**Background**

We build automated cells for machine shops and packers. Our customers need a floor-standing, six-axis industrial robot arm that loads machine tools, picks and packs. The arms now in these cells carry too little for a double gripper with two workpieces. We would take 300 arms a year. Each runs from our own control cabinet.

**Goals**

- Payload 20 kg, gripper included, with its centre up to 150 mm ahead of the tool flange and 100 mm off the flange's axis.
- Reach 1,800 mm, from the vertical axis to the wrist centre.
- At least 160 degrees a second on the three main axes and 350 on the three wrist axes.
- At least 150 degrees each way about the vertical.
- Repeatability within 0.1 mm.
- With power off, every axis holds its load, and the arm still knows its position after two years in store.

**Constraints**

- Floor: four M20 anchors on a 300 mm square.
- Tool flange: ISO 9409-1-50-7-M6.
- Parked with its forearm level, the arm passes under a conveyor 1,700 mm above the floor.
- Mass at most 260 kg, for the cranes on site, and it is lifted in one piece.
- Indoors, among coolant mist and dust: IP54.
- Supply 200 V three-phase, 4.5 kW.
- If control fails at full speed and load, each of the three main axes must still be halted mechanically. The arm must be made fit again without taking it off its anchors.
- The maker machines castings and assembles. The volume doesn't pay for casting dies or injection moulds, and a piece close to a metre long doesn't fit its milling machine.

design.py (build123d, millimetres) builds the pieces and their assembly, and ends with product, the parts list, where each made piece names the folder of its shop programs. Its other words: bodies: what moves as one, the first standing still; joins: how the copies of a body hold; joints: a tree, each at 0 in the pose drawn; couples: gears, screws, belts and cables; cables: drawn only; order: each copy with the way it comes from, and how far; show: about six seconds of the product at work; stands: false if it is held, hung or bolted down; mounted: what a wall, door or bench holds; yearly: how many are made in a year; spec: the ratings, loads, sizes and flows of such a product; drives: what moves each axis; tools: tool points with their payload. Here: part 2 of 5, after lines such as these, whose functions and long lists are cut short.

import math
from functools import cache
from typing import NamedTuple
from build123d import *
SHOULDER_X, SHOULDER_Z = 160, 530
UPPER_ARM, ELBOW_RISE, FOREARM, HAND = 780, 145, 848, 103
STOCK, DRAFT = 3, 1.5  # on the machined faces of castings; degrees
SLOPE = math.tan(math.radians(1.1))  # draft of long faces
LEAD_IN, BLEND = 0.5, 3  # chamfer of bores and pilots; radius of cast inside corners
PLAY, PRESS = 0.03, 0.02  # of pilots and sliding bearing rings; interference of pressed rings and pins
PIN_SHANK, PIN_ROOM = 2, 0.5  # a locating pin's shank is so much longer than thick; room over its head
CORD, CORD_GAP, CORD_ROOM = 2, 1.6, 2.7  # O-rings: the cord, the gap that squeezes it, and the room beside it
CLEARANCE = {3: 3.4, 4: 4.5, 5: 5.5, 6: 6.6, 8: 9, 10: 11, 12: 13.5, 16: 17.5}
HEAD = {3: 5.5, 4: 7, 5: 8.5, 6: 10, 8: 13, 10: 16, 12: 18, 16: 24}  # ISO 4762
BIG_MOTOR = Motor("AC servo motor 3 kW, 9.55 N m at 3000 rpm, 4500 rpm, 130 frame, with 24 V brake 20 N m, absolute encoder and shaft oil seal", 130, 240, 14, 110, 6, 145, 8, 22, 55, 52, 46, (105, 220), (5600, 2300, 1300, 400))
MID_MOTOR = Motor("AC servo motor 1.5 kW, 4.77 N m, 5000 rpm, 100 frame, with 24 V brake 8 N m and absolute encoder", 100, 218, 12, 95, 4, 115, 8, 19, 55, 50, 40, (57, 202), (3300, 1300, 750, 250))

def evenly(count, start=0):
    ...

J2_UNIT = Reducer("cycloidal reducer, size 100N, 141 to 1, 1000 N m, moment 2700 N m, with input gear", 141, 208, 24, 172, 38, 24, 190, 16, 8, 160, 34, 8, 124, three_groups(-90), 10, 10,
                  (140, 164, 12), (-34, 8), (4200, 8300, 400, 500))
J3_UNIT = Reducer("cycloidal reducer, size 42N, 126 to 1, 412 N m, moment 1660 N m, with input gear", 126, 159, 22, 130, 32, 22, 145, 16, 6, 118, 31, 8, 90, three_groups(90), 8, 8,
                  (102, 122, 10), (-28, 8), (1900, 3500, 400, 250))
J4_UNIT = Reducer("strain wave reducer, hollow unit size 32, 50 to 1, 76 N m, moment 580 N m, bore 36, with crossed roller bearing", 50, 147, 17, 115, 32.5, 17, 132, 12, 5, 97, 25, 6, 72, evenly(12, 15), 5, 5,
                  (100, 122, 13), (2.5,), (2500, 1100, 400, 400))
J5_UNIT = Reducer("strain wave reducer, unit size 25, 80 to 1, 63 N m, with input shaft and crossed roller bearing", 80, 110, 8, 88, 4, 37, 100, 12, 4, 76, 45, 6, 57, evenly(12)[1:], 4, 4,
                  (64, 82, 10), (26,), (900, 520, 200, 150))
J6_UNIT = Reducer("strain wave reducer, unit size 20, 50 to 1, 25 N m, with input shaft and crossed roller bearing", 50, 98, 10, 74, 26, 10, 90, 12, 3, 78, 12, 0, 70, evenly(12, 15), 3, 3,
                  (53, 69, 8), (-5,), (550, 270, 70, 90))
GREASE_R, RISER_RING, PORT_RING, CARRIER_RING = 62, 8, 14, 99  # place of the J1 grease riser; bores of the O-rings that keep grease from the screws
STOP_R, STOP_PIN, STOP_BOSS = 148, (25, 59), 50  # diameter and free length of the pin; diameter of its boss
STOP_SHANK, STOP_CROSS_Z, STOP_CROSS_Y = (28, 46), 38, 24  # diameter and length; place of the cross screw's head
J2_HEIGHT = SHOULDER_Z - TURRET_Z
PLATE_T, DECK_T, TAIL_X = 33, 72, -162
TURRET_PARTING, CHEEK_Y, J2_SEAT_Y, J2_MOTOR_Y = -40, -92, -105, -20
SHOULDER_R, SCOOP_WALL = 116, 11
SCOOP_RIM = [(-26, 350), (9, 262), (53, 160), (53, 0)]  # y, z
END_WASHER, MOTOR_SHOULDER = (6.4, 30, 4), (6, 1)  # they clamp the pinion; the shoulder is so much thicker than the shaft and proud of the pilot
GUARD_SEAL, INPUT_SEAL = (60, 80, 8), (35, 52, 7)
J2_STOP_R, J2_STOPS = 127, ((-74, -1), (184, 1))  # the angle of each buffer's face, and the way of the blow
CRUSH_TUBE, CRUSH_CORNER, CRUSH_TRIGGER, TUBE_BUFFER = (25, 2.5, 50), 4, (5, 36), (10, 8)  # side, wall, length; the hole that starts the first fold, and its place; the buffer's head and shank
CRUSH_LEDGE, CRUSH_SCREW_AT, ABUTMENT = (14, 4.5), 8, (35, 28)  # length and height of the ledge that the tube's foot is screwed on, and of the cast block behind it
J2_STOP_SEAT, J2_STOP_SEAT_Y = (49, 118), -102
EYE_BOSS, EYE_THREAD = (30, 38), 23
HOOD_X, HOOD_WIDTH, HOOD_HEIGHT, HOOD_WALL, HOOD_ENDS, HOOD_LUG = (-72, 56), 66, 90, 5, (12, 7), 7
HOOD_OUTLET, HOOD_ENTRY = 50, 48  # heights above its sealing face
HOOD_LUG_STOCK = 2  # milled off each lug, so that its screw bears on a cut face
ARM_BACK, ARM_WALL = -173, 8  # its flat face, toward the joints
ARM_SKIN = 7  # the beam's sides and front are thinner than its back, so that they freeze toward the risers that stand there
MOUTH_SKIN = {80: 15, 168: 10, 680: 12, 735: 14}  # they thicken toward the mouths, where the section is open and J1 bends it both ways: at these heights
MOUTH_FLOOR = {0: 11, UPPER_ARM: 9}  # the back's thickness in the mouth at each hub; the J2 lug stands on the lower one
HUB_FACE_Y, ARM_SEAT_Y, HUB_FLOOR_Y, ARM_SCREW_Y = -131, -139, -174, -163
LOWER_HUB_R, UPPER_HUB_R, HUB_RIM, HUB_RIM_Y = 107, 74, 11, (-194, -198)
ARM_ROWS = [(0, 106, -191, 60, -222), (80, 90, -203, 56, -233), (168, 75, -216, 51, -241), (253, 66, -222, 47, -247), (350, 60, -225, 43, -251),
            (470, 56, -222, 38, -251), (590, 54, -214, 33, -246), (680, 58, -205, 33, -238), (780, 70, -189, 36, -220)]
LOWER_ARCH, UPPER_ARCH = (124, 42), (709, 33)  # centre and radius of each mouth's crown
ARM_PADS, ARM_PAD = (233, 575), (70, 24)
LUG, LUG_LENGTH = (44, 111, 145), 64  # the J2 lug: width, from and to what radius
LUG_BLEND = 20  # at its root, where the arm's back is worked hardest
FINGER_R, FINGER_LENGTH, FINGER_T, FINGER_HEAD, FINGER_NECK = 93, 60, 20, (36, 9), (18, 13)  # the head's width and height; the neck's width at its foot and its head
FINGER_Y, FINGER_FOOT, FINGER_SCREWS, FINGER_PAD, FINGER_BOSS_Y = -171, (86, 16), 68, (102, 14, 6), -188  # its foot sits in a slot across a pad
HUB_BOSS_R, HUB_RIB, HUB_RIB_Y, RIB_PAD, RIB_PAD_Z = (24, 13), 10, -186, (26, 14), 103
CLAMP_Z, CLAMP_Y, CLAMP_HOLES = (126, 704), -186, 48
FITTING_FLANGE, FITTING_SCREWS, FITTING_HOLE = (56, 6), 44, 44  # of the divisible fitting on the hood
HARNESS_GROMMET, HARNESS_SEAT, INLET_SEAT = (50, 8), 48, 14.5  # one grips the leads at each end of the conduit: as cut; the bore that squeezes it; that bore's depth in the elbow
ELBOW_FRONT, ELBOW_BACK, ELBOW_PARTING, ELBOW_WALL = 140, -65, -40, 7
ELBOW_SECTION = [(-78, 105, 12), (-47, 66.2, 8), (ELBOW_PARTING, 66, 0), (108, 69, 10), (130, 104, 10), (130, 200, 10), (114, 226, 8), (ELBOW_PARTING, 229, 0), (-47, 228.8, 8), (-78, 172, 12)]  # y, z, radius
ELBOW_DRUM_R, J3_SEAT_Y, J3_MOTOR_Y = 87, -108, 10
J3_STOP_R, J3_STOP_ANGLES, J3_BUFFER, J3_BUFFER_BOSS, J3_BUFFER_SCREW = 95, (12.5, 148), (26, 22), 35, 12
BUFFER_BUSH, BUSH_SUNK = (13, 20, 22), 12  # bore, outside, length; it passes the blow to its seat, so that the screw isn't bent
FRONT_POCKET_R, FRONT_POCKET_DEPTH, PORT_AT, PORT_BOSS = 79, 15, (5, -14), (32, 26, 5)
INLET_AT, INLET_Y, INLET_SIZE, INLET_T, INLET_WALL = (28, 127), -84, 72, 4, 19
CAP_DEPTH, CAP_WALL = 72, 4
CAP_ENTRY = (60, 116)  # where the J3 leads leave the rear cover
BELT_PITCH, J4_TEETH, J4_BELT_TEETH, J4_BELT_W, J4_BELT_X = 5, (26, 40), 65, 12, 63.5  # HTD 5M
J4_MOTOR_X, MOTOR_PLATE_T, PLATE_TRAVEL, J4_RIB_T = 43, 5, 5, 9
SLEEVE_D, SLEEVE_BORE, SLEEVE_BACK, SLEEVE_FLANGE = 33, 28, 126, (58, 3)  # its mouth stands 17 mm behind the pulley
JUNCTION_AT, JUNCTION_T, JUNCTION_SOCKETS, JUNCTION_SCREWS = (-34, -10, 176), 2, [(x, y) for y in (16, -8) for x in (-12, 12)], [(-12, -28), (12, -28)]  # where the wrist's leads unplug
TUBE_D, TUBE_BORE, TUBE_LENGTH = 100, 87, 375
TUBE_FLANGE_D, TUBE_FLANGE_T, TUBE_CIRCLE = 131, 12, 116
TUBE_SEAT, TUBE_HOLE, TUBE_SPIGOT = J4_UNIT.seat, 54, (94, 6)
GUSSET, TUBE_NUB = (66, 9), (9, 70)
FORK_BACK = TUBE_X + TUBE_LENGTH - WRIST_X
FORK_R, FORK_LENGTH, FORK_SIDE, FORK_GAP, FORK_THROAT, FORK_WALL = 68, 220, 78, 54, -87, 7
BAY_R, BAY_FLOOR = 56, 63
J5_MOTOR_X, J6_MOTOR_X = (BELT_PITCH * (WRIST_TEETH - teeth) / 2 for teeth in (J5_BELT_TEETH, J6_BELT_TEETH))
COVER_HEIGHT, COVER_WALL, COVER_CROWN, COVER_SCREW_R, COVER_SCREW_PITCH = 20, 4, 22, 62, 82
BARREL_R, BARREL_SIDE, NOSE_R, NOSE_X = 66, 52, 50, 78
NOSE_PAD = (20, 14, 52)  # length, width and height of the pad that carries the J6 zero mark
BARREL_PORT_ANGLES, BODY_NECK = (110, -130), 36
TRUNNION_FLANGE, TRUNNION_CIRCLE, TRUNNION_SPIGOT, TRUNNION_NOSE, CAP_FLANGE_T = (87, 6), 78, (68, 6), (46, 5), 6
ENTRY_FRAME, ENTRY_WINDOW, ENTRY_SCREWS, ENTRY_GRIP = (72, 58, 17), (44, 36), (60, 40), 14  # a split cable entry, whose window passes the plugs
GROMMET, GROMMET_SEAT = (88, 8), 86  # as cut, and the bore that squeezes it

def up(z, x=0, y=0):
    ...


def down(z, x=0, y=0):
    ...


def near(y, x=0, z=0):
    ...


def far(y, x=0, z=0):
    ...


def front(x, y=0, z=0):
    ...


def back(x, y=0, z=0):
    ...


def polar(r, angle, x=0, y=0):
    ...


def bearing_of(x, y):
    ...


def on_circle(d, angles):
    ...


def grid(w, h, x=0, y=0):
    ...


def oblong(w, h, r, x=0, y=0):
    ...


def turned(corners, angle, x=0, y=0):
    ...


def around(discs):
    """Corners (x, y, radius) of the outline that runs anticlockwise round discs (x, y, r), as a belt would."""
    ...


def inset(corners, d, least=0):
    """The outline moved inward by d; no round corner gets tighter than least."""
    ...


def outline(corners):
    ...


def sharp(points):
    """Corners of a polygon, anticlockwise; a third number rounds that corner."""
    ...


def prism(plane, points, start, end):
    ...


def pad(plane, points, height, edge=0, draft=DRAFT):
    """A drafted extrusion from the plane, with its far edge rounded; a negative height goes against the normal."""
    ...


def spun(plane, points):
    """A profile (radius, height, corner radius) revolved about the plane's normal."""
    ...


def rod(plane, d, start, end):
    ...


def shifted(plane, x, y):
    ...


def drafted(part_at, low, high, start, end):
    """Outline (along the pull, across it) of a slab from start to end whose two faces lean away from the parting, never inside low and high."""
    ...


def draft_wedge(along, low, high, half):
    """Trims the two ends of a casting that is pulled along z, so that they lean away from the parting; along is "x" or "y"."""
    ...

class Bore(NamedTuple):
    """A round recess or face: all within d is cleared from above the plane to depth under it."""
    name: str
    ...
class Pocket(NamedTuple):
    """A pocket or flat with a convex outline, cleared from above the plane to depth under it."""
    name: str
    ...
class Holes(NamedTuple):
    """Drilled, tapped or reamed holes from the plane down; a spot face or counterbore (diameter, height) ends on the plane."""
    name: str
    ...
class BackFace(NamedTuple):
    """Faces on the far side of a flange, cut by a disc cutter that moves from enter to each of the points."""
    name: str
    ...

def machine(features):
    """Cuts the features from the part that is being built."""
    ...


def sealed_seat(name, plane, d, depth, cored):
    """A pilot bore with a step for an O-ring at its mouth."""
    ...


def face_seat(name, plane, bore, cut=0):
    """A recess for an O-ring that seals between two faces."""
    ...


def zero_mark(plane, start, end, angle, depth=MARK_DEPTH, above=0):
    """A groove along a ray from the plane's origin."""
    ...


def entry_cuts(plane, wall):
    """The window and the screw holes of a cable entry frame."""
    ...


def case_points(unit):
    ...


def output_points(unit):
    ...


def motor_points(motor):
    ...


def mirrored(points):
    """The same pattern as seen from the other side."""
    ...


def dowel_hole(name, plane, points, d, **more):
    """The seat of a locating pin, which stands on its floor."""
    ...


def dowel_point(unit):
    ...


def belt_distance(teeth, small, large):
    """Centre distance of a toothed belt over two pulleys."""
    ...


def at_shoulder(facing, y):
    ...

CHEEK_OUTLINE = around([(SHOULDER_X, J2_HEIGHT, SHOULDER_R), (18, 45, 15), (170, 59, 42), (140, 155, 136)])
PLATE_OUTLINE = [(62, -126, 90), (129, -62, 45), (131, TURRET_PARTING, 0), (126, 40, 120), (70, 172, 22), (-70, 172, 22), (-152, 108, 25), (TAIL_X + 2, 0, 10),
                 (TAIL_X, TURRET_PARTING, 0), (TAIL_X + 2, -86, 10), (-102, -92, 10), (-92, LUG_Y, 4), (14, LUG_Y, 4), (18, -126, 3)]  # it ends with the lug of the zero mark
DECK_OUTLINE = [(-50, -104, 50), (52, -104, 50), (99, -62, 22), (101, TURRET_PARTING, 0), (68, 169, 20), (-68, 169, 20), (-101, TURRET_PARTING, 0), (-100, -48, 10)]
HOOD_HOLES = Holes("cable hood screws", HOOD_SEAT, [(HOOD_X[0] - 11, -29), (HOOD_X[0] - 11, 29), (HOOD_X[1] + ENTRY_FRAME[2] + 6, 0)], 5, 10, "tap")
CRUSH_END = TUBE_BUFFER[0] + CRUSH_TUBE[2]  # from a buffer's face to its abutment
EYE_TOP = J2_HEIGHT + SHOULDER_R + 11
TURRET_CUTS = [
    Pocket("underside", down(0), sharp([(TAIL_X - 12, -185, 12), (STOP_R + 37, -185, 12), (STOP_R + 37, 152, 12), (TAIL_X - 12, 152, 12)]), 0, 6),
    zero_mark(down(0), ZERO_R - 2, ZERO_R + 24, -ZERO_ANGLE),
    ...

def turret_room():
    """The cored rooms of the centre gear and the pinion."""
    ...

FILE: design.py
@cache
def turret_body():
    parting, along_x = near(TURRET_PARTING), front(0)
    with BuildPart() as scoop:  # the shell that sweeps round the J2 motor
        add(pad(parting, CHEEK_OUTLINE, -95))
        add(pad(parting.offset(-100), inset(CHEEK_OUTLINE, SCOOP_WALL - 1), 100, 6), mode=Mode.SUBTRACT)
        add(prism(along_x, [(TURRET_PARTING, 0), (TURRET_PARTING, 350), SCOOP_RIM[0], (*SCOOP_RIM[1], 300), (*SCOOP_RIM[2], 200), SCOOP_RIM[3]], 0, 300), mode=Mode.INTERSECT)
        add(prism(up(0), [(90, TURRET_PARTING), (300, TURRET_PARTING), (300, 60), (93, 60)], 0, 400), mode=Mode.INTERSECT)
    with BuildPart() as plate:
        add(prism(up(0), PLATE_OUTLINE, -10, PLATE_T + 10))
        add(prism(along_x, drafted(TURRET_PARTING, -1.5, PLATE_T - 3, -144, 175), -200, 200), mode=Mode.INTERSECT)
    with BuildPart() as deck:
        add(prism(up(0), DECK_OUTLINE, 15, DECK_T + 10))
        add(prism(along_x, [(-106, 15), (171, 15), (171, DECK_T + 1.5), (TURRET_PARTING, DECK_T + 1.5 + 211 * SLOPE), (TURRET_PARTING - 5, DECK_T + 1), (-86, DECK_T), (-87, DECK_T - 7), (-106, DECK_T - 8)], -200, 200), mode=Mode.INTERSECT)
    with BuildPart() as turret:
        add(pad(parting, CHEEK_OUTLINE, TURRET_PARTING - CHEEK_Y, 4))
        add(pad(near(CHEEK_Y - 1), inset(CHEEK_OUTLINE, 11, 5), -19, 3, 8), mode=Mode.SUBTRACT)
        add(spun(at_shoulder(near, 0), [(0, 60), (SHOULDER_R - 3, 60), (SHOULDER_R - 4, -J2_SEAT_Y - 7, 4), (SHOULDER_R - 12, -J2_SEAT_Y + STOCK), (0, -J2_SEAT_Y + STOCK)]))
        add([scoop.part, plate.part, deck.part])
        add(pad(at_shoulder(far, TURRET_PARTING), oblong(BIG_MOTOR.frame + 5, BIG_MOTOR.frame + 5, 18), J2_MOTOR_Y - TURRET_PARTING + STOCK))
        fillet([e for e in turret.edges().filter_by(Plane.XZ) if (e @ 0.5 - Vector(SHOULDER_X, TURRET_PARTING, J2_HEIGHT)).length < 90 and abs(e.center().Y - TURRET_PARTING) < 0.01], BLEND)
        for angle, way in J2_STOPS:  # a seat under each crush tube, and the abutment behind it
            add(pad(at_shoulder(near, TURRET_PARTING), turned(oblong(*J2_STOP_SEAT, 6, J2_STOP_R - 6.5, way * (CRUSH_END + ABUTMENT[0] + 3 - J2_STOP_SEAT[1] / 2)), angle), TURRET_PARTING - J2_STOP_SEAT_Y))
            block = oblong(CRUSH_TUBE[0] + 9, ABUTMENT[0] + CRUSH_LEDGE[0], 4, J2_STOP_R - 2, way * (CRUSH_END + (ABUTMENT[0] - CRUSH_LEDGE[0]) / 2))
            add(pad(at_shoulder(near, J2_STOP_SEAT_Y), turned(block, angle), J2_STOP_SEAT_Y - J2_SEAT_Y + ABUTMENT[1], 2))
        add(spun(up(EYE_TOP, SHOULDER_X, TURRET_PARTING), [(0, -EYE_BOSS[1] - 1), (EYE_BOSS[0] / 2, -EYE_BOSS[1], 3), (EYE_BOSS[0] / 2, 0), (0, 1)]))
        side = [(STOP_R + STOP_BOSS / 2, STOP_BOSS / 2, STOP_BOSS / 2 - 0.1), (STOP_R - 18, STOP_BOSS / 2, 10), (STOP_R - 28, 48, 0)]  # the stop pin's boss blends into the plate
        add(prism(up(0), side + [(x, -y, r) for x, y, r in side[::-1]], -STOCK, 26))
        add(pad(parting, oblong(STOP_BOSS + 4, 25, 6, STOP_R, STOP_SHANK[1] - 11.5), TURRET_PARTING - STOP_CROSS_Y - 2, 3))  # and goes on inside the scoop
        for way in (1, -1):  # the rounded back of the tail
            add(pad(parting, [(TAIL_X + 8, 20, 3), (-90, 20, 3), (-90, 55, 3), (TAIL_X + 30, 55, 30), (TAIL_X + 8, 32, 3)], way * 24, 2.5))
        depth = -J2_SEAT_Y - J2_UNIT.below
        add(spun(at_shoulder(near, 0), [(0, 55), (66, 55, 5), (67, depth + STOCK), (J2_UNIT.body / 2 - STOCK - 1, depth + STOCK, 4), (J2_UNIT.body / 2 - STOCK + 0.5, -J2_SEAT_Y + STOCK), (0, -J2_SEAT_Y + STOCK)]), mode=Mode.SUBTRACT)
    return turret.part


def make_turret():
    with BuildPart() as turret:
        add(turret_body())
        add(turret_room(), mode=Mode.SUBTRACT)
        machine(TURRET_CUTS)
    return turret.part


# ---------------------------------------------------------------- cable hood (origin: J1, on its sealing face)
HOOD_PLAN = oblong(HOOD_X[1] - HOOD_X[0] + 2 * STOCK + 1, HOOD_WIDTH, 7, sum(HOOD_X) / 2)
HOOD_INSIDE = oblong(HOOD_X[1] - HOOD_X[0] - sum(HOOD_ENDS), HOOD_WIDTH - 2 * HOOD_WALL, 5, (sum(HOOD_X) + HOOD_ENDS[0] - HOOD_ENDS[1]) / 2)
HOOD_FITTING = Holes("conduit fitting screws", back(HOOD_X[0], 0, HOOD_OUTLET), grid(FITTING_SCREWS, FITTING_SCREWS), 4, HOOD_ENDS[0] + 3, "tap", True)
HOOD_WINDOW, HOOD_FRAME_HOLES = entry_cuts(Plane((HOOD_X[1], 0, HOOD_ENTRY), (0, 0, 1), (1, 0, 0)), HOOD_ENDS[1] + 3)
HOOD_SCREW_SEATS = [Pocket("screw seats", up(HOOD_LUG), oblong(24, 2 * y + 40, 11, x + math.copysign(6, x)), 0, HOOD_LUG_STOCK) for x, y in HOOD_HOLES.points[1:]]
HOOD_CUTS = [Pocket("sealing face", down(0), inset(HOOD_PLAN, -30), 0, STOCK), Holes("screw holes", down(0), mirrored(HOOD_HOLES.points), CLEARANCE[5], HOOD_LUG + HOOD_LUG_STOCK, through=True), *HOOD_SCREW_SEATS,
             Pocket("fitting seat", HOOD_FITTING.plane, oblong(FITTING_FLANGE[0] + 8, HOOD_WIDTH + 14, 11), 0, STOCK + 1), Bore("conduit hole", HOOD_FITTING.plane, FITTING_HOLE, HOOD_ENDS[0] + 3),
             Bore("grommet seat", HOOD_FITTING.plane, HARNESS_SEAT, HARNESS_GROMMET[1], 0, FITTING_HOLE, True), HOOD_FITTING,
             Pocket("frame seat", HOOD_WINDOW.plane, oblong(ENTRY_FRAME[0] + 12, HOOD_WIDTH + 14, 11, 5), 0, STOCK + 1), HOOD_WINDOW, HOOD_FRAME_HOLES]


def hood_room():
    return pad(up(-STOCK), HOOD_INSIDE, STOCK + HOOD_HEIGHT - HOOD_WALL, 2)


@cache
def hood_body():
    with BuildPart() as hood:
        add(pad(up(-STOCK), HOOD_PLAN, STOCK + HOOD_HEIGHT, 4))
        for x, y in HOOD_HOLES.points:
            add(pad(up(-STOCK), oblong(40, 15, 5, x - math.copysign(12.5, x), y - math.copysign(2, y) * bool(y)), STOCK + HOOD_LUG + HOOD_LUG_STOCK))
    return hood.part


def make_cable_hood():
    with BuildPart() as hood:
        add(hood_body())
        add(hood_room(), mode=Mode.SUBTRACT)
        machine(HOOD_CUTS)
    return hood.part


# ================================================================ upper arm
ARM_ENDS = [(0, J2_UNIT, LOWER_HUB_R, LOWER_ARCH), (UPPER_ARM, J3_UNIT, UPPER_HUB_R, UPPER_ARCH)]
ARM_HOLES = [Holes("output screws", near(ARM_SCREW_Y, 0, z), output_points(unit), CLEARANCE[unit.output_screw], ARM_SEAT_Y - ARM_SCREW_Y, through=True) for z, unit, _, _ in ARM_ENDS]
ARM_DOWELS = [dowel_hole("output dowel", far(ARM_SEAT_Y, 0, z), mirrored(dowel_point(unit)), unit.dowel, port=unit.dowel + PIN_SHANK) for z, unit, _, _ in ARM_ENDS]
ARM_PORTS = [Holes("grease port", near(HUB_RIB_Y, 0, z), [(0, 0)], 10, 12, "tap", fine=1, port=ARM_SEAT_Y - HUB_RIB_Y) for z, _, _, _ in ARM_ENDS]
CLAMP_SEATS = [Holes("conduit clamp screws", near(CLAMP_Y, 0, z), [(s * CLAMP_HOLES / 2, 0) for s in (-1, 1)], 5, ARM_BACK - CLAMP_Y, "tap", **end)
               for z, end in zip(CLAMP_Z, ({"port": ARM_BACK - CLAMP_Y + LUG_BLEND, "point": 118}, {"through": True}))]  # the lower pair is drilled on through the lug's blend
FINGER_SEAT = far(FINGER_Y, 0, UPPER_ARM - FINGER_R)
FINGER_SEAT_HOLES = Holes("stop finger screws", FINGER_SEAT, [(s * FINGER_SCREWS / 2, 0) for s in (-1, 1)], 8, FINGER_Y - FINGER_BOSS_Y, "tap", True)
PAD_Y = (-249, -250)
PAD_HOLES = [Holes("lower pad holes", near(PAD_Y[0], 0, ARM_PADS[0]), [(-24, 0), (24, 0)], 5, 14, "tap", True),
             Holes("upper pad holes", near(PAD_Y[1], 0, ARM_PADS[1]), [(12 * k, 0) for k in range(-2, 3)], 4, 14, "tap", True),
             Holes("rib pad holes", near(HUB_RIB_Y, 0, RIB_PAD_Z), [(s * RIB_PAD[0] / 4, 0) for s in (-1, 1)], 4, 7, "tap")]


def screw_lobe(unit, group, boss):
    """The recess between two ribs in which four of the output screws sit."""
    r, angles = HEAD[unit.output_screw] / 2 + 3, unit.output_angles[4 * group:4 * group + 4]
    return around([(*polar(boss + r + 2, sum(angles) / 4), r)] + [(*p, r) for p in on_circle(unit.output_circle, angles)])


ARM_CUTS = [
    *[Bore("hub face", far(HUB_FACE_Y, 0, z), 2 * r + 4, 0, STOCK) for z, _, r, _ in ARM_ENDS],
    *[cut for z, unit, _, _ in ARM_ENDS for cut in sealed_seat("output seat", far(HUB_FACE_Y, 0, z), unit.output, HUB_FACE_Y - ARM_SEAT_Y, 0)],
    *[face_seat("port O-ring recess", far(ARM_SEAT_Y, 0, z), PORT_RING) for z, _, _, _ in ARM_ENDS], *ARM_DOWELS,
    Pocket("rim notch", far(HUB_FACE_Y), oblong(16, 28, 4.1, LOWER_HUB_R, -21), 3),
    zero_mark(far(ARM_BACK + LUG_LENGTH), LUG[1] - 4, LUG[2] + 4, -90, above=1),
    Pocket("stop finger slot", FINGER_SEAT, oblong(FINGER_FOOT[0] + 0.5, FINGER_PAD[1] + 9, 4.1), 0, ARM_BACK + FINGER_PAD[2] - FINGER_Y + 0.5), FINGER_SEAT_HOLES,
    *[Pocket("screw recess", near(ARM_SCREW_Y, 0, z), screw_lobe(unit, group, boss), 0, ARM_SCREW_Y - HUB_FLOOR_Y + 0.5) for (z, unit, _, _), boss in zip(ARM_ENDS, HUB_BOSS_R) for group in range(3)],
    *ARM_HOLES, *ARM_PORTS, *CLAMP_SEATS, *PAD_HOLES]


def arm_section(row, wall):
    z, half, crease, flat, face = row
    lean = (ARM_BACK - crease) * math.tan(math.radians(2))
    corners = sharp([(-half, ARM_BACK), (half, ARM_BACK), (half - lean, crease, 9), (flat, face, 9), (-flat, face, 9), (lean - half, crease, 9)])
    inside = [(x, min(y, ARM_BACK - ARM_WALL), r) for x, y, r in inset(corners, wall, 3)]
    return up(z) * outline(inside if wall else corners)


def arm_mouths(height):
    """The arched pockets at both ends, through which the conduit enters and leaves."""
    pockets = []
    for z, _, r, (crown, crown_r) in ARM_ENDS:
        top = ARM_BACK - MOUTH_FLOOR[z] - height
        pockets.append(pad(near(top), inset(around([(0, z, r - HUB_RIM), (0, crown, crown_r)]), -height * math.tan(math.radians(DRAFT))), -height))
    return pockets


def arm_room():
    rows = ARM_ROWS[1:-1] + [(UPPER_ARM - 45, 64, -200, 35, -230)]
    return Solid.make_loft([arm_section(row, MOUTH_SKIN.get(row[0], ARM_SKIN)) for row in rows])


def stop_lug():
    """It meets the J2 buffers, and is blended into a patch of the arm's back."""
    width, inner, outer = LUG
    plan = oblong(width + 3, outer - inner + 3, 4, 0, -(inner + outer) / 2)
    with BuildPart() as lug:
        add(prism(far(ARM_BACK), inset(plan, -LUG_BLEND - 2), -1, 0))
        add(pad(far(ARM_BACK), plan, LUG_LENGTH))
        fillet(lug.faces().filter_by(Axis.Y).sort_by(Axis.Y)[1].inner_wires()[0].edges(), LUG_BLEND)
    return lug.part


@cache
def arm_body():
    with BuildPart() as arm:
        add(Solid.make_loft([arm_section(row, 0) for row in ARM_ROWS]))
        for (z, _, r, _), rim in zip(ARM_ENDS, HUB_RIM_Y):
            add(spun(near(0, 0, z), [(0, -HUB_FACE_Y - STOCK), (r - 0.5, -HUB_FACE_Y - STOCK), (r + 0.5, -ARM_BACK), (r - 0.1, -rim, 3), (0, -rim)]))
        for z, y in zip(ARM_PADS, PAD_Y):
            add(pad(near(y + 10, 0, z), oblong(*ARM_PAD, 8), 10, 1, 3))
            fillet(arm.edges(Select.NEW), BLEND)
        add(pad(near(ARM_BACK), oblong(20, 42, 2, 50, 625), 36, 1))  # rating plate pad
        width, inner, _ = LUG
        add(stop_lug())
        add(pad(far(ARM_BACK), oblong(width - 4, 24, 4, 0, 4 - inner), 38))
        add(pad(FINGER_SEAT.offset(ARM_BACK - FINGER_Y), oblong(*FINGER_PAD[:2], 3), FINGER_PAD[2]))
        add(arm_mouths(80), mode=Mode.SUBTRACT)
        for z, _, r, _ in ARM_ENDS:
            add(spun(near(0, 0, z), [(0, -HUB_FLOOR_Y), (r - HUB_RIM - 2, -HUB_FLOOR_Y, 5), (r - HUB_RIM - 1, -ARM_BACK + MOUTH_FLOOR[z] + 1), (0, -ARM_BACK + MOUTH_FLOOR[z] + 1)]), mode=Mode.SUBTRACT)
        for side in (-1, 1):
            add(spun(near(0, side * (LOWER_HUB_R - 10), 14), [(0, -ARM_BACK), (10, -ARM_BACK), (9, 204, 2), (0, 204)]))
    return arm.part


def arm_bosses():
    """What stands on the floors of the two mouths: the seats of the conduit clips, the bosses of the stop finger's screws, and on each hub a boss with three ribs."""
    bosses, height = [pad(near(ARM_BACK - 2, 0, z), oblong(CLAMP_HOLES + 12, 16, 7), ARM_BACK - 2 - CLAMP_Y) for z in CLAMP_Z], HUB_FLOOR_Y - HUB_RIB_Y
    bosses += [pad(near(ARM_BACK - 2, s * (FINGER_SCREWS / 2 + 6), FINGER_SEAT.origin.Z), oblong(30, 18, 8), ARM_BACK - 2 - FINGER_BOSS_Y) for s in (-1, 1)]
    for (z, unit, r, _), boss in zip(ARM_ENDS, HUB_BOSS_R):
        floor = near(HUB_FLOOR_Y, 0, z)
        with BuildPart() as star:
            add(spun(floor, [(0, 0), (boss + 0.5, 0), (boss, height, 2), (0, height)]))
            for angle in evenly(3, bearing_of(*dowel_point(unit)[0])):
                add(pad(floor, turned(oblong(r - 6, HUB_RIB, 3, r / 2 - 3), angle), height - 1, 1.5))
        bosses.append(star.part)
    return bosses + [pad(near(HUB_FLOOR_Y, 0, RIB_PAD_Z), oblong(*RIB_PAD, 3), height)]


def make_upper_arm():
    with BuildPart() as arm:
        add(arm_body())
        add(arm_room(), mode=Mode.SUBTRACT)
        add(arm_bosses())
        machine(ARM_CUTS)
    return arm.part


# ================================================================ elbow
J4_DISTANCE = belt_distance(J4_BELT_TEETH, *J4_TEETH)
J4_AT, J4_MOTOR_AT = front(ELBOW_FRONT, 0, ELBOW_RISE), back(J4_MOTOR_X + MOTOR_PLATE_T, J4_DISTANCE, ELBOW_RISE)
PLATE_SLOTS = grid(24, 90)
CAP_OUTLINE = [c for c in ELBOW_SECTION if c[2]]
CAP_POINTS = [(-68, 138), (-41, 219), (36, 219), (110, 216), (121, 138), (103, 78), (32, 77), (-41, 76)]  # y, z
J3_CASE_HOLES = Holes("J3 case screws", near(J3_SEAT_Y), case_points(J3_UNIT), J3_UNIT.screw, 16, "tap")
J3_BUFFER_HOLES = Holes("J3 buffer screws", near(J3_SEAT_Y + BUSH_SUNK), on_circle(2 * J3_STOP_R, J3_STOP_ANGLES), J3_BUFFER_SCREW, 26, "tap")
INLET_HOLES = Holes("conduit plate screws", near(INLET_Y, *INLET_AT), grid(INLET_SIZE - 14, INLET_SIZE - 14), 4, 9, "tap")
J3_MOTOR_HOLES = Holes("J3 motor screws", far(J3_MOTOR_Y), motor_points(MID_MOTOR), MID_MOTOR.screw, 16, "tap")
J4_CASE_HOLES = Holes("J4 case screws", J4_AT, case_points(J4_UNIT), J4_UNIT.screw, 16, "tap", port=24)
ELBOW_TOOLING = Holes("tooling holes", near(J3_SEAT_Y), on_circle(148, (22.5, 157.5, 202.5, 270)), 6.6, ELBOW_PARTING - J3_SEAT_Y + 5, through=True)
J4_PLATE_HOLES = Holes("J4 motor plate screws", J4_MOTOR_AT, PLATE_SLOTS, 4, 10, "tap")
JUNCTION_HOLES = Holes("junction plate screws", back(*JUNCTION_AT), JUNCTION_SCREWS, 4, 8, "tap")
J3_PORT = Holes("J3 grease port", far(ELBOW_PARTING + 5), [(-60, 0)], 10, 12, "tap", fine=1, port=41)
CAP_HOLES = Holes("rear cover screws", back(ELBOW_BACK), mirrored(CAP_POINTS), 4, 9, "tap")
FACET_TOP, FACET_FOOT = (Vector(76, y, z) for y, z, _ in ELBOW_SECTION[-2:])
FACET = Plane((FACET_TOP + FACET_FOOT) / 2, (1, 0, 0), Vector(1, 0, 0).cross(FACET_TOP - FACET_FOOT))
ELBOW_PORT = Holes("inspection port", FACET.offset(PORT_BOSS[2]), [PORT_AT], 12, ELBOW_WALL + PORT_BOSS[2] + 1, "tap", True, fine=1.5)
# The front face is hollowed beside the J4 reducer, in three cuts that run into each other.
FRONT_POCKETS = [Pocket("front pocket", front(ELBOW_FRONT), sharp([(y, z, 6.1) for y, z in corners]), FRONT_POCKET_DEPTH) for corners in (
    [(45, 219), (92, 152), (123, 152), (123, 198), (110, 219)], grid(123 - FRONT_POCKET_R, 84, (123 + FRONT_POCKET_R) / 2, 150), [(48, 76), (104, 76), (123, 106), (123, 138), (92, 138)])]
ELBOW_CUTS = [
    Pocket("front face", J4_AT, oblong(250, 200, 26, 26, 0), 0, 6),
    *sealed_seat("J4 case seat", J4_AT, J4_UNIT.body, 24, J4_UNIT.body - 8), J4_CASE_HOLES, *FRONT_POCKETS, zero_mark(J4_AT, J4_UNIT.flange / 2 + 1, 88, 90),
    Pocket("buffer boss relief", back(ELBOW_BACK), oblong(34, 24, 6.1, ELBOW_PARTING - 4, -76.5), 0, 30),  # room for the cutter and the rear cover
    Pocket("rear face", back(ELBOW_BACK), sharp([(y, -z, r) for y, z, r in inset(CAP_OUTLINE, -1.2)]), 0, 6, 26),
    *[Pocket("J4 motor plate seat", J4_MOTOR_AT, oblong(50.4, 20.4, 10.1, 0, s * PLATE_SLOTS[2][1]), 0, STOCK) for s in (-1, 1)], J4_PLATE_HOLES, CAP_HOLES,
    Bore("J3 case face", near(J3_SEAT_Y), 2 * J3_STOP_R + J3_BUFFER_BOSS + 5, 0, STOCK, J3_UNIT.body - 8),
    *sealed_seat("J3 case seat", near(J3_SEAT_Y), J3_UNIT.body, J3_UNIT.below + 1, 96), J3_CASE_HOLES, J3_BUFFER_HOLES, ELBOW_TOOLING,
    *[Bore("buffer bush seat", near(J3_SEAT_Y, *p), BUFFER_BUSH[1], BUSH_SUNK, 0, 0, True) for p in J3_BUFFER_HOLES.points],
    zero_mark(near(J3_SEAT_Y), J3_UNIT.flange / 2 + 1, ELBOW_DRUM_R + 4, -90, 8),
    Pocket("conduit plate seat", near(INLET_Y, *INLET_AT), oblong(INLET_SIZE + 10, INLET_SIZE + 10, 11), 0, 8),
    Bore("conduit hole", near(INLET_Y, *INLET_AT), FITTING_HOLE, INLET_WALL + 2), Bore("grommet seat", near(INLET_Y, *INLET_AT), HARNESS_SEAT, INLET_SEAT, 0, FITTING_HOLE, True),
    INLET_HOLES, ELBOW_PORT, J3_PORT, JUNCTION_HOLES,
    Pocket("J3 motor face", far(J3_MOTOR_Y), oblong(MID_MOTOR.frame + 8, MID_MOTOR.frame + 8, 11), 0, 14),
    Bore("J3 motor pilot", far(J3_MOTOR_Y), MID_MOTOR.pilot, MID_MOTOR.pilot_length + CORD_GAP, 0, 36, True),  # an O-ring lies on its floor
    Bore("J3 input seal seat", far(J3_MOTOR_Y - MID_MOTOR.pilot_length - CORD_GAP), INPUT_SEAL[1], INPUT_SEAL[2] + 4 - CORD_GAP, 0, 36, True), J3_MOTOR_HOLES]


def elbow_rooms():
    """The cored rooms: the box of the J4 drive, and the grease room of J3."""
    inside = inset(CAP_OUTLINE, ELBOW_WALL, 5)
    with BuildPart() as box:
        add(prism(front(0), inside, ELBOW_BACK + 15, ELBOW_FRONT - 22))
        add(prism(front(0), inset(CAP_OUTLINE, 16, 8), ELBOW_BACK - 8, ELBOW_BACK + 15))
        add(rod(J4_AT, J4_UNIT.body - 2 * STOCK, -23, 8))
        for side in (-1, 1):  # ribs and bosses that carry the J4 motor plate
            add(prism(J4_MOTOR_AT, oblong(48, 60, 5, 0, side * 66), -6 - J4_RIB_T, -6), mode=Mode.SUBTRACT)
        add([rod(shifted(J4_MOTOR_AT, *p), 14, -6, STOCK) for p in PLATE_SLOTS], mode=Mode.SUBTRACT)
        add([prism(JUNCTION_HOLES.plane, oblong(12, 40, 5.9, x, y - 14), -14, 0) for x, y in JUNCTION_SCREWS], mode=Mode.SUBTRACT)
        add(prism(near(0, *INLET_AT), oblong(INLET_SIZE + 2, INLET_SIZE + 2, 6), -INLET_Y - INLET_WALL, 90), mode=Mode.SUBTRACT)
    seat, r = -J3_SEAT_Y - J3_UNIT.below + STOCK - 1, J3_UNIT.body / 2 - STOCK
    grease = spun(near(0), [(0, -J3_MOTOR_Y - 5), (21, -J3_MOTOR_Y - 5), (21, 12), (38, 14, 8), (40, 45), (50, 60, 10), (50, seat), (r, seat, 3), (r, -J3_SEAT_Y + 5), (0, -J3_SEAT_Y + 5)])
    return box.part, grease

@cache
def elbow_body():
    parting = near(ELBOW_PARTING)
    cheek = around([(0, 0, ELBOW_DRUM_R), (*J3_BUFFER_HOLES.points[0], J3_BUFFER_BOSS / 2 + 3), (ELBOW_FRONT - 9, 92, 10), (ELBOW_FRONT - 9, 115, 10), (-34, 115, 10)])
    with BuildPart() as box:
        add(prism(front(0), ELBOW_SECTION, ELBOW_BACK - 8, ELBOW_FRONT + 8))
        add(prism(up(0), [(x, y) for y, x in drafted(ELBOW_PARTING, ELBOW_BACK - 2, ELBOW_FRONT + 2, -80, 132)], 0, 240), mode=Mode.INTERSECT)
    with BuildPart() as side:  # falls from the box to the J3 drum
        add(pad(parting, cheek, 68))
        add(prism(front(0), [(ELBOW_PARTING, -100), (ELBOW_PARTING, 130), (-70, 130), (-76, 108), (-104, 40, 40), (-104, -100)], -100, 160), mode=Mode.INTERSECT)
    with BuildPart() as web:  # stiffens the box beside the J3 motor
        add(pad(parting, [(38, -44), (51, -52), (ELBOW_FRONT - 6, 76), (ELBOW_FRONT - 22, 76)], -130, 0, 1.1))
        add(prism(front(0), [(ELBOW_PARTING, -60), (4, -52), (88, 72), (88, 80), (ELBOW_PARTING, 80)], 0, 160), mode=Mode.INTERSECT)
    with BuildPart() as elbow:
        add([box.part, side.part, web.part])
        add(pad(parting, cheek, -5, 3))
        add(spun(near(0), [(0, 60), (ELBOW_DRUM_R - 3, 60), (ELBOW_DRUM_R - 4.5, -J3_SEAT_Y + STOCK), (0, -J3_SEAT_Y + STOCK)]))
        add(pad(parting, oblong(MID_MOTOR.frame + 7, MID_MOTOR.frame + 7, 12), ELBOW_PARTING - J3_MOTOR_Y - STOCK))
        add(pad(parting, oblong(22, 22, 3, 54, -14), ELBOW_PARTING - J3_MOTOR_Y))
        add(pad(parting, oblong(70, 30, 4, 0, 60), ELBOW_PARTING - J3_MOTOR_Y + 6))
        add(pad(parting, oblong(INLET_SIZE + 8, INLET_SIZE + 8, 7, *INLET_AT), ELBOW_PARTING - INLET_Y + 2))
        add(spun(shifted(FACET, *PORT_AT), [(0, -1), (PORT_BOSS[0] / 2 + 0.6, -1), (PORT_BOSS[1] / 2, PORT_BOSS[2], 2), (0, PORT_BOSS[2])]))
        r = J3_BUFFER_BOSS / 2
        for x, z in J3_BUFFER_HOLES.points:
            add(spun(near(0, x, z), [(0, -ELBOW_PARTING - 2), (r + 0.9, -ELBOW_PARTING - 2), (r + 1.3, -ELBOW_PARTING), (r, -J3_SEAT_Y + 2), (0, -J3_SEAT_Y + 2)]))
    return elbow.part


def make_elbow_housing():
    with BuildPart() as elbow:
        add(elbow_body())
        add(list(elbow_rooms()), mode=Mode.SUBTRACT)
        machine(ELBOW_CUTS)
    return elbow.part


# ---------------------------------------------------------------- rear cover (origin: J3, on its sealing face)
CAP_RIM = inset(CAP_OUTLINE, 4, 7)
CAP_END = [(-68, 112, 10), (-38, 76, 8), (102, 78, 8), (119, 106, 8), (119, 160, 8), (100, 182, 8), (-48, 182, 8), (-68, 160, 10)]
CAP_KNEE = inset(CAP_OUTLINE, 6, 7)
CAP_SCREW_X = -10
CAP_SCREW_HOLES = Holes("screw holes", back(CAP_SCREW_X), mirrored(CAP_POINTS), CLEARANCE[4], -CAP_SCREW_X, through=True)
CAP_WINDOW, CAP_FRAME_HOLES = entry_cuts(back(-CAP_DEPTH, *CAP_ENTRY), CAP_WALL + 3)
CAP_CUTS = [Pocket("sealing face", front(0), inset(CAP_RIM, -8), 0, STOCK, 36), CAP_SCREW_HOLES, CAP_WINDOW, CAP_FRAME_HOLES]


def cap_shape(wall, start):
    rows = [(start, CAP_RIM), (-32, CAP_KNEE), (-CAP_DEPTH + (wall + 2 if wall else 0), CAP_END)]
    return Solid.make_loft([front(x) * outline(inset(corners, wall * (1.4 if corners is CAP_END else 1.1), 4) if wall else corners) for x, corners in rows], ruled=True)


def rear_cover_room():
    with BuildPart() as room:
        add(cap_shape(CAP_WALL, STOCK))
        for y, z in CAP_POINTS:  # a boss inside at each screw
            add(spun(front(0, y, z), [(0, STOCK), (10.5, STOCK), (13, -CAP_DEPTH), (0, -CAP_DEPTH)]), mode=Mode.SUBTRACT)
    return room.part


@cache
def rear_cover_body():
    with BuildPart() as cap:
        add(cap_shape(0, STOCK))
        for y, z in CAP_POINTS:  # a notch outside at each screw
            angle = bearing_of(y - 26, z - ELBOW_RISE)
            add(pad(front(-CAP_DEPTH - 1, y, z), turned(oblong(40, 15, 7.4, 12.5), angle), CAP_DEPTH + 1 + CAP_SCREW_X), mode=Mode.SUBTRACT)
    return cap.part


def make_elbow_rear_cover():
    with BuildPart() as cap:
        add(rear_cover_body())
        add(rear_cover_room(), mode=Mode.SUBTRACT)
        machine(CAP_CUTS)
    return cap.part


# ================================================================ forearm tube
TUBE_WALL_X = 12  # the inside of the end wall
TUBE_POINTS = on_circle(TUBE_CIRCLE, evenly(8, 22.5))
TUBE_FACING_CUTTER = 45  # faces the front flange between the gussets, and runs out in the blend to the tube
TUBE_FACING_R = (TUBE_D + TUBE_FACING_CUTTER + 1) / 2
TUBE_OUTPUT_HOLES = Holes("J4 output screws", back(0), output_points(J4_UNIT), CLEARANCE[5], TUBE_WALL_X + STOCK, through=True)
TUBE_DOWEL = dowel_hole("J4 output dowel", back(0), dowel_point(J4_UNIT), J4_UNIT.dowel)
TUBE_FORK_HOLES = Holes("fork screws", front(TUBE_LENGTH), TUBE_POINTS, CLEARANCE[6], TUBE_FLANGE_T + 3, through=True)
TUBE_FORK_DOWEL = dowel_hole("fork dowel", front(TUBE_LENGTH), [(TUBE_CIRCLE / 2, 0)], 6)
TUBE_CUTS = [
    Bore("rear face", back(-TUBE_SEAT), TUBE_FLANGE_D + 8, 0, 5, TUBE_HOLE - 8),
    *sealed_seat("J4 output seat", back(-TUBE_SEAT), J4_UNIT.output, TUBE_SEAT, TUBE_HOLE - 8),
    Bore("cable sleeve rebate", back(0), *SLEEVE_FLANGE, 0, TUBE_HOLE - 8),
    Bore("cable sleeve seat", back(SLEEVE_FLANGE[1]), TUBE_HOLE, TUBE_WALL_X + 1, 0, TUBE_HOLE - 8, True),
    BackFace("screw seat", back(TUBE_WALL_X), [((0, 0), (17.5, 0))], 50, 4, True), TUBE_OUTPUT_HOLES, TUBE_DOWEL,
    zero_mark(back(-TUBE_SEAT), TUBE_FLANGE_D / 2 - 3, TUBE_FLANGE_D / 2 + 5, -90, 8),
    Bore("spigot end", front(TUBE_LENGTH + TUBE_SPIGOT[1]), TUBE_FLANGE_D + 8, 0, 5, TUBE_BORE - 12),
    Bore("front face", front(TUBE_LENGTH), TUBE_FLANGE_D + 12, 0, TUBE_SPIGOT[1], boss=TUBE_SPIGOT[0] - PLAY, fit=True),
    BackFace("screw seats", front(TUBE_LENGTH - TUBE_FLANGE_T), [(polar(90, a), polar(TUBE_FACING_R, a), polar(TUBE_FACING_R, a + 45)) for a in evenly(4, 22.5)], TUBE_FACING_CUTTER, 5),
    TUBE_FORK_HOLES, TUBE_FORK_DOWEL]


def tube_room():
    r, end = TUBE_BORE / 2, TUBE_LENGTH + TUBE_SPIGOT[1] + 6
    return spun(front(0), [(0, -TUBE_SEAT - 6), (TUBE_HOLE / 2 - STOCK, -TUBE_SEAT - 6), (TUBE_HOLE / 2 - STOCK, TUBE_WALL_X + 2), (r, TUBE_WALL_X + 2, 1), (r, TUBE_LENGTH - 30),
                           (r - 2, TUBE_LENGTH - 12), (r - 2, end), (0, end)])


@cache
def tube_body():
    r, rim, rear, end = TUBE_D / 2, TUBE_FLANGE_D / 2, -TUBE_SEAT - 2, TUBE_LENGTH + TUBE_SPIGOT[1] + 2
    neck = TUBE_LENGTH - TUBE_FLANGE_T - 2
    with BuildPart() as tube:
        add(spun(front(0), [(0, rear - 2), (rim, rear - 2), (rim, 12, 2), (rim - 5, 12.5), (rim - 5.5, 20, 2), (r, 21, 4), (r, neck - 1, 2), (rim, neck, 1), (rim, end + 2), (0, end + 2)]))
        add(draft_wedge("x", rear, end, rim + 1), mode=Mode.INTERSECT)
        add(spun(down(0, 2), [(0, r), (TUBE_NUB[0] / 2 + 0.6, r), (TUBE_NUB[0] / 2, TUBE_NUB[1], 1.5), (0, TUBE_NUB[1])]))
        for root, way in ((10, 1), (neck + 2, -1)):
            for angle in evenly(4):
                rib = [(root, r - 4), (root + way * (GUSSET[0] + 14), r - 4), (root + way * 10, rim - 1), (root, rim - 1)]
                with BuildPart(mode=Mode.PRIVATE) as gusset:
                    add(prism(Plane.XY, rib, -GUSSET[1], GUSSET[1]))
                    add(prism(front(0), [(r - 5, -GUSSET[1] / 2 - 1), (rim, 1 - GUSSET[1] / 2), (rim, GUSSET[1] / 2 - 1), (r - 5, GUSSET[1] / 2 + 1)], -10, TUBE_LENGTH), mode=Mode.INTERSECT)
                add(gusset.part.rotate(Axis.X, angle))
    return tube.part


def make_forearm_tube():
    with BuildPart() as tube:
        add(tube_body())
        add(tube_room(), mode=Mode.SUBTRACT)
        machine(TUBE_CUTS)
    return tube.part


# ================================================================ wrist fork
def oval(r):
    return around([(0, 0, r), (-FORK_LENGTH, 0, r)])


COVER_POINTS = ([(-k * COVER_SCREW_PITCH, s * COVER_SCREW_R) for k in range(3) for s in (-1, 1)] + [(COVER_SCREW_R, 0)]
                + [polar(COVER_SCREW_R, a, -FORK_LENGTH) for a in (105, 180, 255)])
WRIST_SIDES = ((far, J5_MOTOR_X), (near, J6_MOTOR_X))
MOTOR_WINDOW = oblong(80, 68, 9, -6)
COVER_HOLES = [Holes("cover screws", facing(s * FORK_SIDE), COVER_POINTS, 4, 9, "tap") for facing, s in ((far, 1), (near, -1))]
CHEEK_HOLES = [Holes("flange screws", facing(s * BAY_FLOOR), case_points(J5_UNIT)[::step], 4, BAY_FLOOR - FORK_GAP, "tap", True) for facing, s, step in ((far, 1, 1), (near, -1, 2))]
WRIST_PLATE_HOLES = [Holes("motor plate screws", facing(s * BAY_FLOOR, x), PLATE_SLOTS, 4, BAY_FLOOR - FORK_GAP, "tap", True) for (facing, x), s in zip(WRIST_SIDES, (1, -1))]
FORK_TUBE_HOLES = Holes("tube screws", back(FORK_BACK), TUBE_POINTS, 6, 15, "tap")
GROMMET_X = FORK_BACK + TUBE_SPIGOT[1] + 2
FORK_CUTS = [
    *[cut for k, ((facing, x), s) in enumerate(zip(WRIST_SIDES, (1, -1))) for cut in (
        Pocket("cover face", facing(s * FORK_SIDE), oval(FORK_R + 6), 0, 5, 24),
        Pocket("belt bay", facing(s * BAY_FLOOR), oval(BAY_R), 0, FORK_SIDE - BAY_FLOOR),
        *sealed_seat("cheek bore", facing(s * BAY_FLOOR), J5_UNIT.body, BAY_FLOOR - FORK_GAP + 1, 0),
        COVER_HOLES[k], CHEEK_HOLES[k], WRIST_PLATE_HOLES[k])],
    Bore("rear face", back(FORK_BACK), TUBE_FLANGE_D + 8, 0, 5, TUBE_BORE - 10),
    *sealed_seat("tube pilot", back(FORK_BACK), TUBE_SPIGOT[0], TUBE_SPIGOT[1] + 1, TUBE_BORE - 10), FORK_TUBE_HOLES,
    Bore("grommet seat", back(GROMMET_X - 1), GROMMET_SEAT, GROMMET[1] + 1, 0, TUBE_BORE - 10, True), zero_mark(up(FORK_R), FORK_GAP - 3, FORK_GAP + 11, -90, above=1),
    TUBE_FORK_DOWEL._replace(plane=back(FORK_BACK), depth=TUBE_FORK_DOWEL.d + PIN_ROOM)]


def fork_room():
    with BuildPart() as room:
        add(prism(near(0), around([(-FORK_LENGTH, 0, FORK_R - FORK_WALL), (FORK_THROAT - FORK_WALL - 10, 10 + FORK_WALL - FORK_R, 10), (FORK_THROAT - FORK_WALL - 10, FORK_R - FORK_WALL - 10, 10)]), -FORK_GAP, FORK_GAP))
        add(rod(front(0), TUBE_BORE - 5, FORK_BACK - 6, -FORK_LENGTH))
        for (facing, x), s in zip(WRIST_SIDES, (1, -1)):
            add(prism(facing(0, x), MOTOR_WINDOW, FORK_GAP - 1, BAY_FLOOR + 3))
            add(prism(facing(0), oval(BAY_R - 2), BAY_FLOOR + 2, FORK_SIDE + 5))
    return room.part


@cache
def fork_body():
    rim = TUBE_FLANGE_D / 2
    with BuildPart() as fork:
        add(prism(near(0), oval(FORK_R), -FORK_SIDE - 6, FORK_SIDE + 6))
        add(draft_wedge("y", -FORK_SIDE - 2, FORK_SIDE + 2, FORK_R + 1), mode=Mode.INTERSECT)
        add(spun(front(0), [(0, FORK_BACK - 5), (rim, FORK_BACK - 5), (rim, FORK_BACK + 12), (rim + 1.5, -FORK_LENGTH), (0, -FORK_LENGTH)]) & draft_wedge("x", FORK_BACK - 2, 0, rim + 2))
        fillet(fork.edges(Select.NEW), BLEND)
        for way in (1, -1):  # the gap for the wrist body
            lean = (FORK_R + 1) * SLOPE
            add(pad(up(way * (FORK_R + 1)), oblong(200, 2 * (FORK_GAP + lean), 9, FORK_THROAT + 100 - lean), -way * (FORK_R + 1), 0, 1.1), mode=Mode.SUBTRACT)
    return fork.part


def make_wrist_fork():
    with BuildPart() as fork:
        add(fork_body())
        add(fork_room(), mode=Mode.SUBTRACT)
        machine(FORK_CUTS)
    return fork.part


# ---------------------------------------------------------------- wrist cover (origin: J5, on its sealing face)
COVER_SCREW_Z = 4
COVER_SCREW_HOLES = Holes("screw holes", up(COVER_SCREW_Z), COVER_POINTS, CLEARANCE[4], COVER_SCREW_Z, through=True)
COVER_NOTCHES = [Pocket("screw notch", up(COVER_SCREW_Z), turned(oblong(20, 12, 4.2, 5.6), bearing_of(x - min(max(x, -FORK_LENGTH), 0), y), x, y), 0, 9) for x, y in COVER_POINTS]
COVER_CUTS = [Pocket("sealing face", down(0), oval(FORK_R + 6), 0, STOCK, 24), *COVER_NOTCHES, COVER_SCREW_HOLES]


def oval_dome(profile):
    """A half section (radius, height) carried round the oval."""
    with BuildPart() as dome:
        add([spun(up(0, x), profile) & prism(up(0, x + way * 50), grid(100, 200), -10, 50) for x, way in ((0, 1), (-FORK_LENGTH, -1))])
        add(prism(front(0), profile[1:-1] + [(-p[0], *p[1:]) for p in profile[-2:0:-1]], -FORK_LENGTH, 0))
    return dome.part


def wrist_cover_body():
    return oval_dome([(0, -2), (FORK_R - 0.5, -2), (FORK_R - 1, 8, 6), (COVER_CROWN + 12, COVER_HEIGHT, 60), (0, COVER_HEIGHT)])


def wrist_cover_room():
    return oval_dome([(0, -2), (BAY_R, -2), (BAY_R - 0.5, 8, 4), (COVER_CROWN + 11, COVER_HEIGHT - COVER_WALL, 50), (0, COVER_HEIGHT - COVER_WALL)])


def make_wrist_cover():
    with BuildPart() as cover:
        add(wrist_cover_body())
        add(wrist_cover_room(), mode=Mode.SUBTRACT)
        machine(COVER_CUTS)
    return cover.part


# ---------------------------------------------------------------- wrist body
J5_FACE_Y = BAY_FLOOR + J5_UNIT.thick - J5_UNIT.face
J5_WALL_Y, BODY_BORE = J5_FACE_Y - 8, TRUNNION_SPIGOT[0]
J5_SEAT, J5_ROOM = far(J5_FACE_Y + J5_UNIT.seat), J5_UNIT.body + 2  # the J5 reducer reaches into the barrel
TRUNNION_SEAT = near(TRUNNION_FLANGE[1] - BARREL_SIDE)
TRUNNION_SEAT_HOLES = Holes("trunnion screws", TRUNNION_SEAT, on_circle(TRUNNION_CIRCLE, evenly(8, 22.5)), 3, 9, "tap")
J5_OUTPUT_HOLES = Holes("J5 output screws", far(J5_FACE_Y), output_points(J5_UNIT), CLEARANCE[4], J5_FACE_Y - J5_WALL_Y + STOCK, through=True)
J5_DOWEL = dowel_hole("J5 output dowel", far(J5_FACE_Y), dowel_point(J5_UNIT), J5_UNIT.dowel, port=J5_UNIT.dowel + PIN_SHANK + 0.6)  # it stands where a screw's head would meet the mitre gear
J6_CASE_HOLES = Holes("J6 case screws", front(NOSE_X), case_points(J6_UNIT), J6_UNIT.screw, 9, "tap")


def on_barrel(angle):
    """The plane that touches the barrel at this angle above the nose."""
    x, z = polar(1, angle)
    return Plane((BARREL_R * x, 0, BARREL_R * z), (0, 1, 0), (x, 0, z))


# The first port sets the level. With the forearm level, J4 at 0 and J5 at 110 it looks forward, as high as the axis: 180 cm3 of grease go in by the other, until it shows there.
# The 250 cm3 of air that stay keep the room under 0.2 bar at 40 K of warming.
BODY_PORTS = [Holes("grease port", on_barrel(angle), [(0, 0)], 10, 11, "tap", True, fine=1) for angle in BARREL_PORT_ANGLES]
BODY_CUTS = [
    Bore("far side", far(BARREL_SIDE), 2 * BARREL_R + 8, 0, 5, J5_ROOM - 10),
    Bore("J5 reducer room", far(BARREL_SIDE), J5_ROOM, BARREL_SIDE - J5_SEAT.origin.Y, 0, J5_UNIT.output - 10),
    *sealed_seat("J5 output seat", J5_SEAT, J5_UNIT.output, J5_UNIT.seat, BODY_NECK - 4), J5_OUTPUT_HOLES, J5_DOWEL,
    Bore("near side", near(-BARREL_SIDE), 2 * BARREL_R + 8, 0, 5, BODY_BORE - 8),
    Bore("trunnion recess", near(-BARREL_SIDE), TRUNNION_FLANGE[0] + 1, TRUNNION_FLANGE[1], 0, BODY_BORE - 8),
    *sealed_seat("trunnion seat", TRUNNION_SEAT, BODY_BORE, 24, BODY_BORE - 8), TRUNNION_SEAT_HOLES,
    Bore("screw seat", near(J5_WALL_Y), BODY_BORE - 2, 0, 2, BODY_NECK - 4),
    Bore("nose face", front(NOSE_X), 2 * NOSE_R + 10, 0, 5, J6_UNIT.body - 8),
    *sealed_seat("J6 case seat", front(NOSE_X), J6_UNIT.body, J6_UNIT.below + 1, BODY_NECK - 4), J6_CASE_HOLES, *BODY_PORTS,
    zero_mark(up(BARREL_R), BARREL_SIDE - 11, BARREL_SIDE + 3, -90, above=1), zero_mark(up(NOSE_PAD[2]), NOSE_X - 11, NOSE_X + 3, 0, above=1)]


def body_room():
    neck, seat, step = BODY_NECK / 2, J5_FACE_Y + STOCK, J5_SEAT.origin.Y + STOCK
    with BuildPart() as room:
        add(spun(far(0), [(0, -BARREL_SIDE - 6), (BODY_BORE / 2 - 2.5, -BARREL_SIDE - 6), (BODY_BORE / 2 - 2.5, -24), (BARREL_R - 9, -22, 8), (BARREL_R - 9, J5_WALL_Y - 2, 8), (neck, J5_WALL_Y - 2), (neck, seat),
                          (J5_UNIT.output / 2 - STOCK, seat, 2), (J5_UNIT.output / 2 - STOCK, step), (J5_ROOM / 2 - STOCK, step, 2), (J5_ROOM / 2 - STOCK, BARREL_SIDE + 6), (0, BARREL_SIDE + 6)]))
        add(prism(up(0), grid(40, 140, 62), -70, 70), mode=Mode.SUBTRACT)
        add(spun(front(0), [(0, 36), (neck + 1, 36), (neck + 1, NOSE_X - J6_UNIT.below + 1), (J6_UNIT.body / 2 - STOCK, NOSE_X - J6_UNIT.below + 1, 2), (J6_UNIT.body / 2 - STOCK, NOSE_X + 6), (0, NOSE_X + 6)]))
    return room.part


@cache
def body_blank():
    with BuildPart() as body:
        add(rod(Plane((0, 0, 0), (-1, 0, 0), (0, 1, 0)), 2 * BARREL_R, -BARREL_SIDE - 8, BARREL_SIDE + 8))
        add(rod(front(0), 2 * NOSE_R - 1, 20, NOSE_X + 4))
        fillet(body.edges(Select.NEW), 2 * BLEND)
        add(draft_wedge("y", -BARREL_SIDE - 2, BARREL_SIDE + 2, BARREL_R + 3) & draft_wedge("x", -BARREL_R - 5, NOSE_X + 2, BARREL_R + 3), mode=Mode.INTERSECT)
        for facing in (near, far):  # the barrel's two edges are chamfered
            add(spun(facing(0), [(BARREL_R + 5, BARREL_SIDE - 2), (BARREL_R + 0.5, BARREL_SIDE - 2), (BARREL_R - 5, BARREL_SIDE + 5), (BARREL_R + 5, BARREL_SIDE + 5)]), mode=Mode.SUBTRACT)
        add(pad(up(NOSE_PAD[2] - 5, NOSE_X + 1 - NOSE_PAD[0] / 2), oblong(*NOSE_PAD[:2], 2), 5, 1, 3))
    return body.part


def make_wrist_body():
    with BuildPart() as body:
        add(body_blank())
        add(body_room(), mode=Mode.SUBTRACT)
        machine(BODY_CUTS)
    return body.part


# ================================================================ servo motors (bought)
def motor_section(m):
    """The body: a square with its corners cut away for the flange screws; the larger frames have two flutes along each side."""
    a, cut = m.frame / 2 - 1, m.bolt_circle / 2 - HEAD[m.screw] / 2 - 1.5
    side = cut * math.sqrt(2) - a
    flutes = [(a - deep, way * side * 0.55 + across) for way in (-1, 1) for deep, across in ((0, -2), (1.5, -1), (1.5, 1), (0, 2))] * (m.frame > 60)
    return [p for angle in evenly(4) for p in turned([(a, -side * 0.75, 3), *flutes, (a, side * 0.75, 3), (a - 3, side + 1, 2), (side + 1, a - 3, 2)], angle)]


def socket_plane(m, k):
    """Where the power (0) or encoder (1) socket stands on the motor's +x side."""
    return front(m.frame / 2 - (1, 4)[k], 0, -m.plugs[k])


def socket_size(m, k):
    """Side and height of the socket's foot; diameter and length of its plug."""
    return {130: ((36, 6, 30, 30), (32, 9, 26, 20)), 100: ((30, 12, 25, 38), (24, 4, 22, 24)), 60: ((15, 2, 13, 12), (14, 4, 13, 11))}[m.frame][k]


def add_socket(m, k):
    side, height, d, _ = socket_size(m, k)
    add([prism(socket_plane(m, k), oblong(side, side, 2), -4, height), rod(socket_plane(m, k), d - 5, height, height + 6)])


def motor_neck(m):
    """Diameter of the shaft where it leaves the flange."""
    return m.shaft + MOTOR_SHOULDER[0] * (m.frame > 60)


def motor_stator(m):
    end, air = m.brake + m.encoder - m.length, 0.56 * m.frame
    with BuildPart() as stator:
        add(prism(Plane.XY, oblong(m.frame, m.frame, 0.12 * m.frame), -m.flange, 0))
        add(spun(Plane.XY, [(0, 0), (m.pilot / 2 - PLAY / 2, 0), (m.pilot / 2 - PLAY / 2, m.pilot_length - LEAD_IN), (m.pilot / 2 - LEAD_IN, m.pilot_length), (0, m.pilot_length)]))
        add(prism(Plane.XY, motor_section(m), end, -m.flange))
        add_socket(m, 0)
        with Locations(*motor_points(m)):
            Hole(CLEARANCE[m.screw] / 2)
        add([rod(Plane.XY, air + 1, end, -m.flange), rod(Plane.XY, motor_neck(m) + 0.1, -m.flange, m.pilot_length)], mode=Mode.SUBTRACT)
    return stator.part


def motor_rotor(m):
    end = m.brake + m.encoder - m.length
    with BuildPart() as rotor:
        add(spun(Plane.XY, [(0, end - m.brake - 8), (m.shaft / 2, end - m.brake - 8), (m.shaft / 2, end + 0.3), (0.28 * m.frame, end + 0.3), (0.28 * m.frame, -m.flange - 0.3), (m.shaft / 2, -m.flange - 0.3),
                            (m.shaft / 2, m.shaft_length - LEAD_IN), (m.shaft / 2 - LEAD_IN, m.shaft_length), (0, m.shaft_length)]))
        add(shaft_key(m.shaft, 0.68 * m.shaft_length, 0.6 * m.shaft_length))
        if m.frame > 60:
            add(rod(Plane.XY, motor_neck(m), -m.flange - 1, m.pilot_length + MOTOR_SHOULDER[1]))
            add(rod(Plane.XY, 6, m.shaft_length - 16, m.shaft_length), mode=Mode.SUBTRACT)
    return rotor.part


def motor_brake(m):
    with BuildPart() as brake:
        add(prism(Plane.XY, motor_section(m), m.encoder - m.length, m.brake + m.encoder - m.length))
        add(rod(Plane.XY, m.shaft + 0.1, -m.length, 0), mode=Mode.SUBTRACT)
    return brake.part
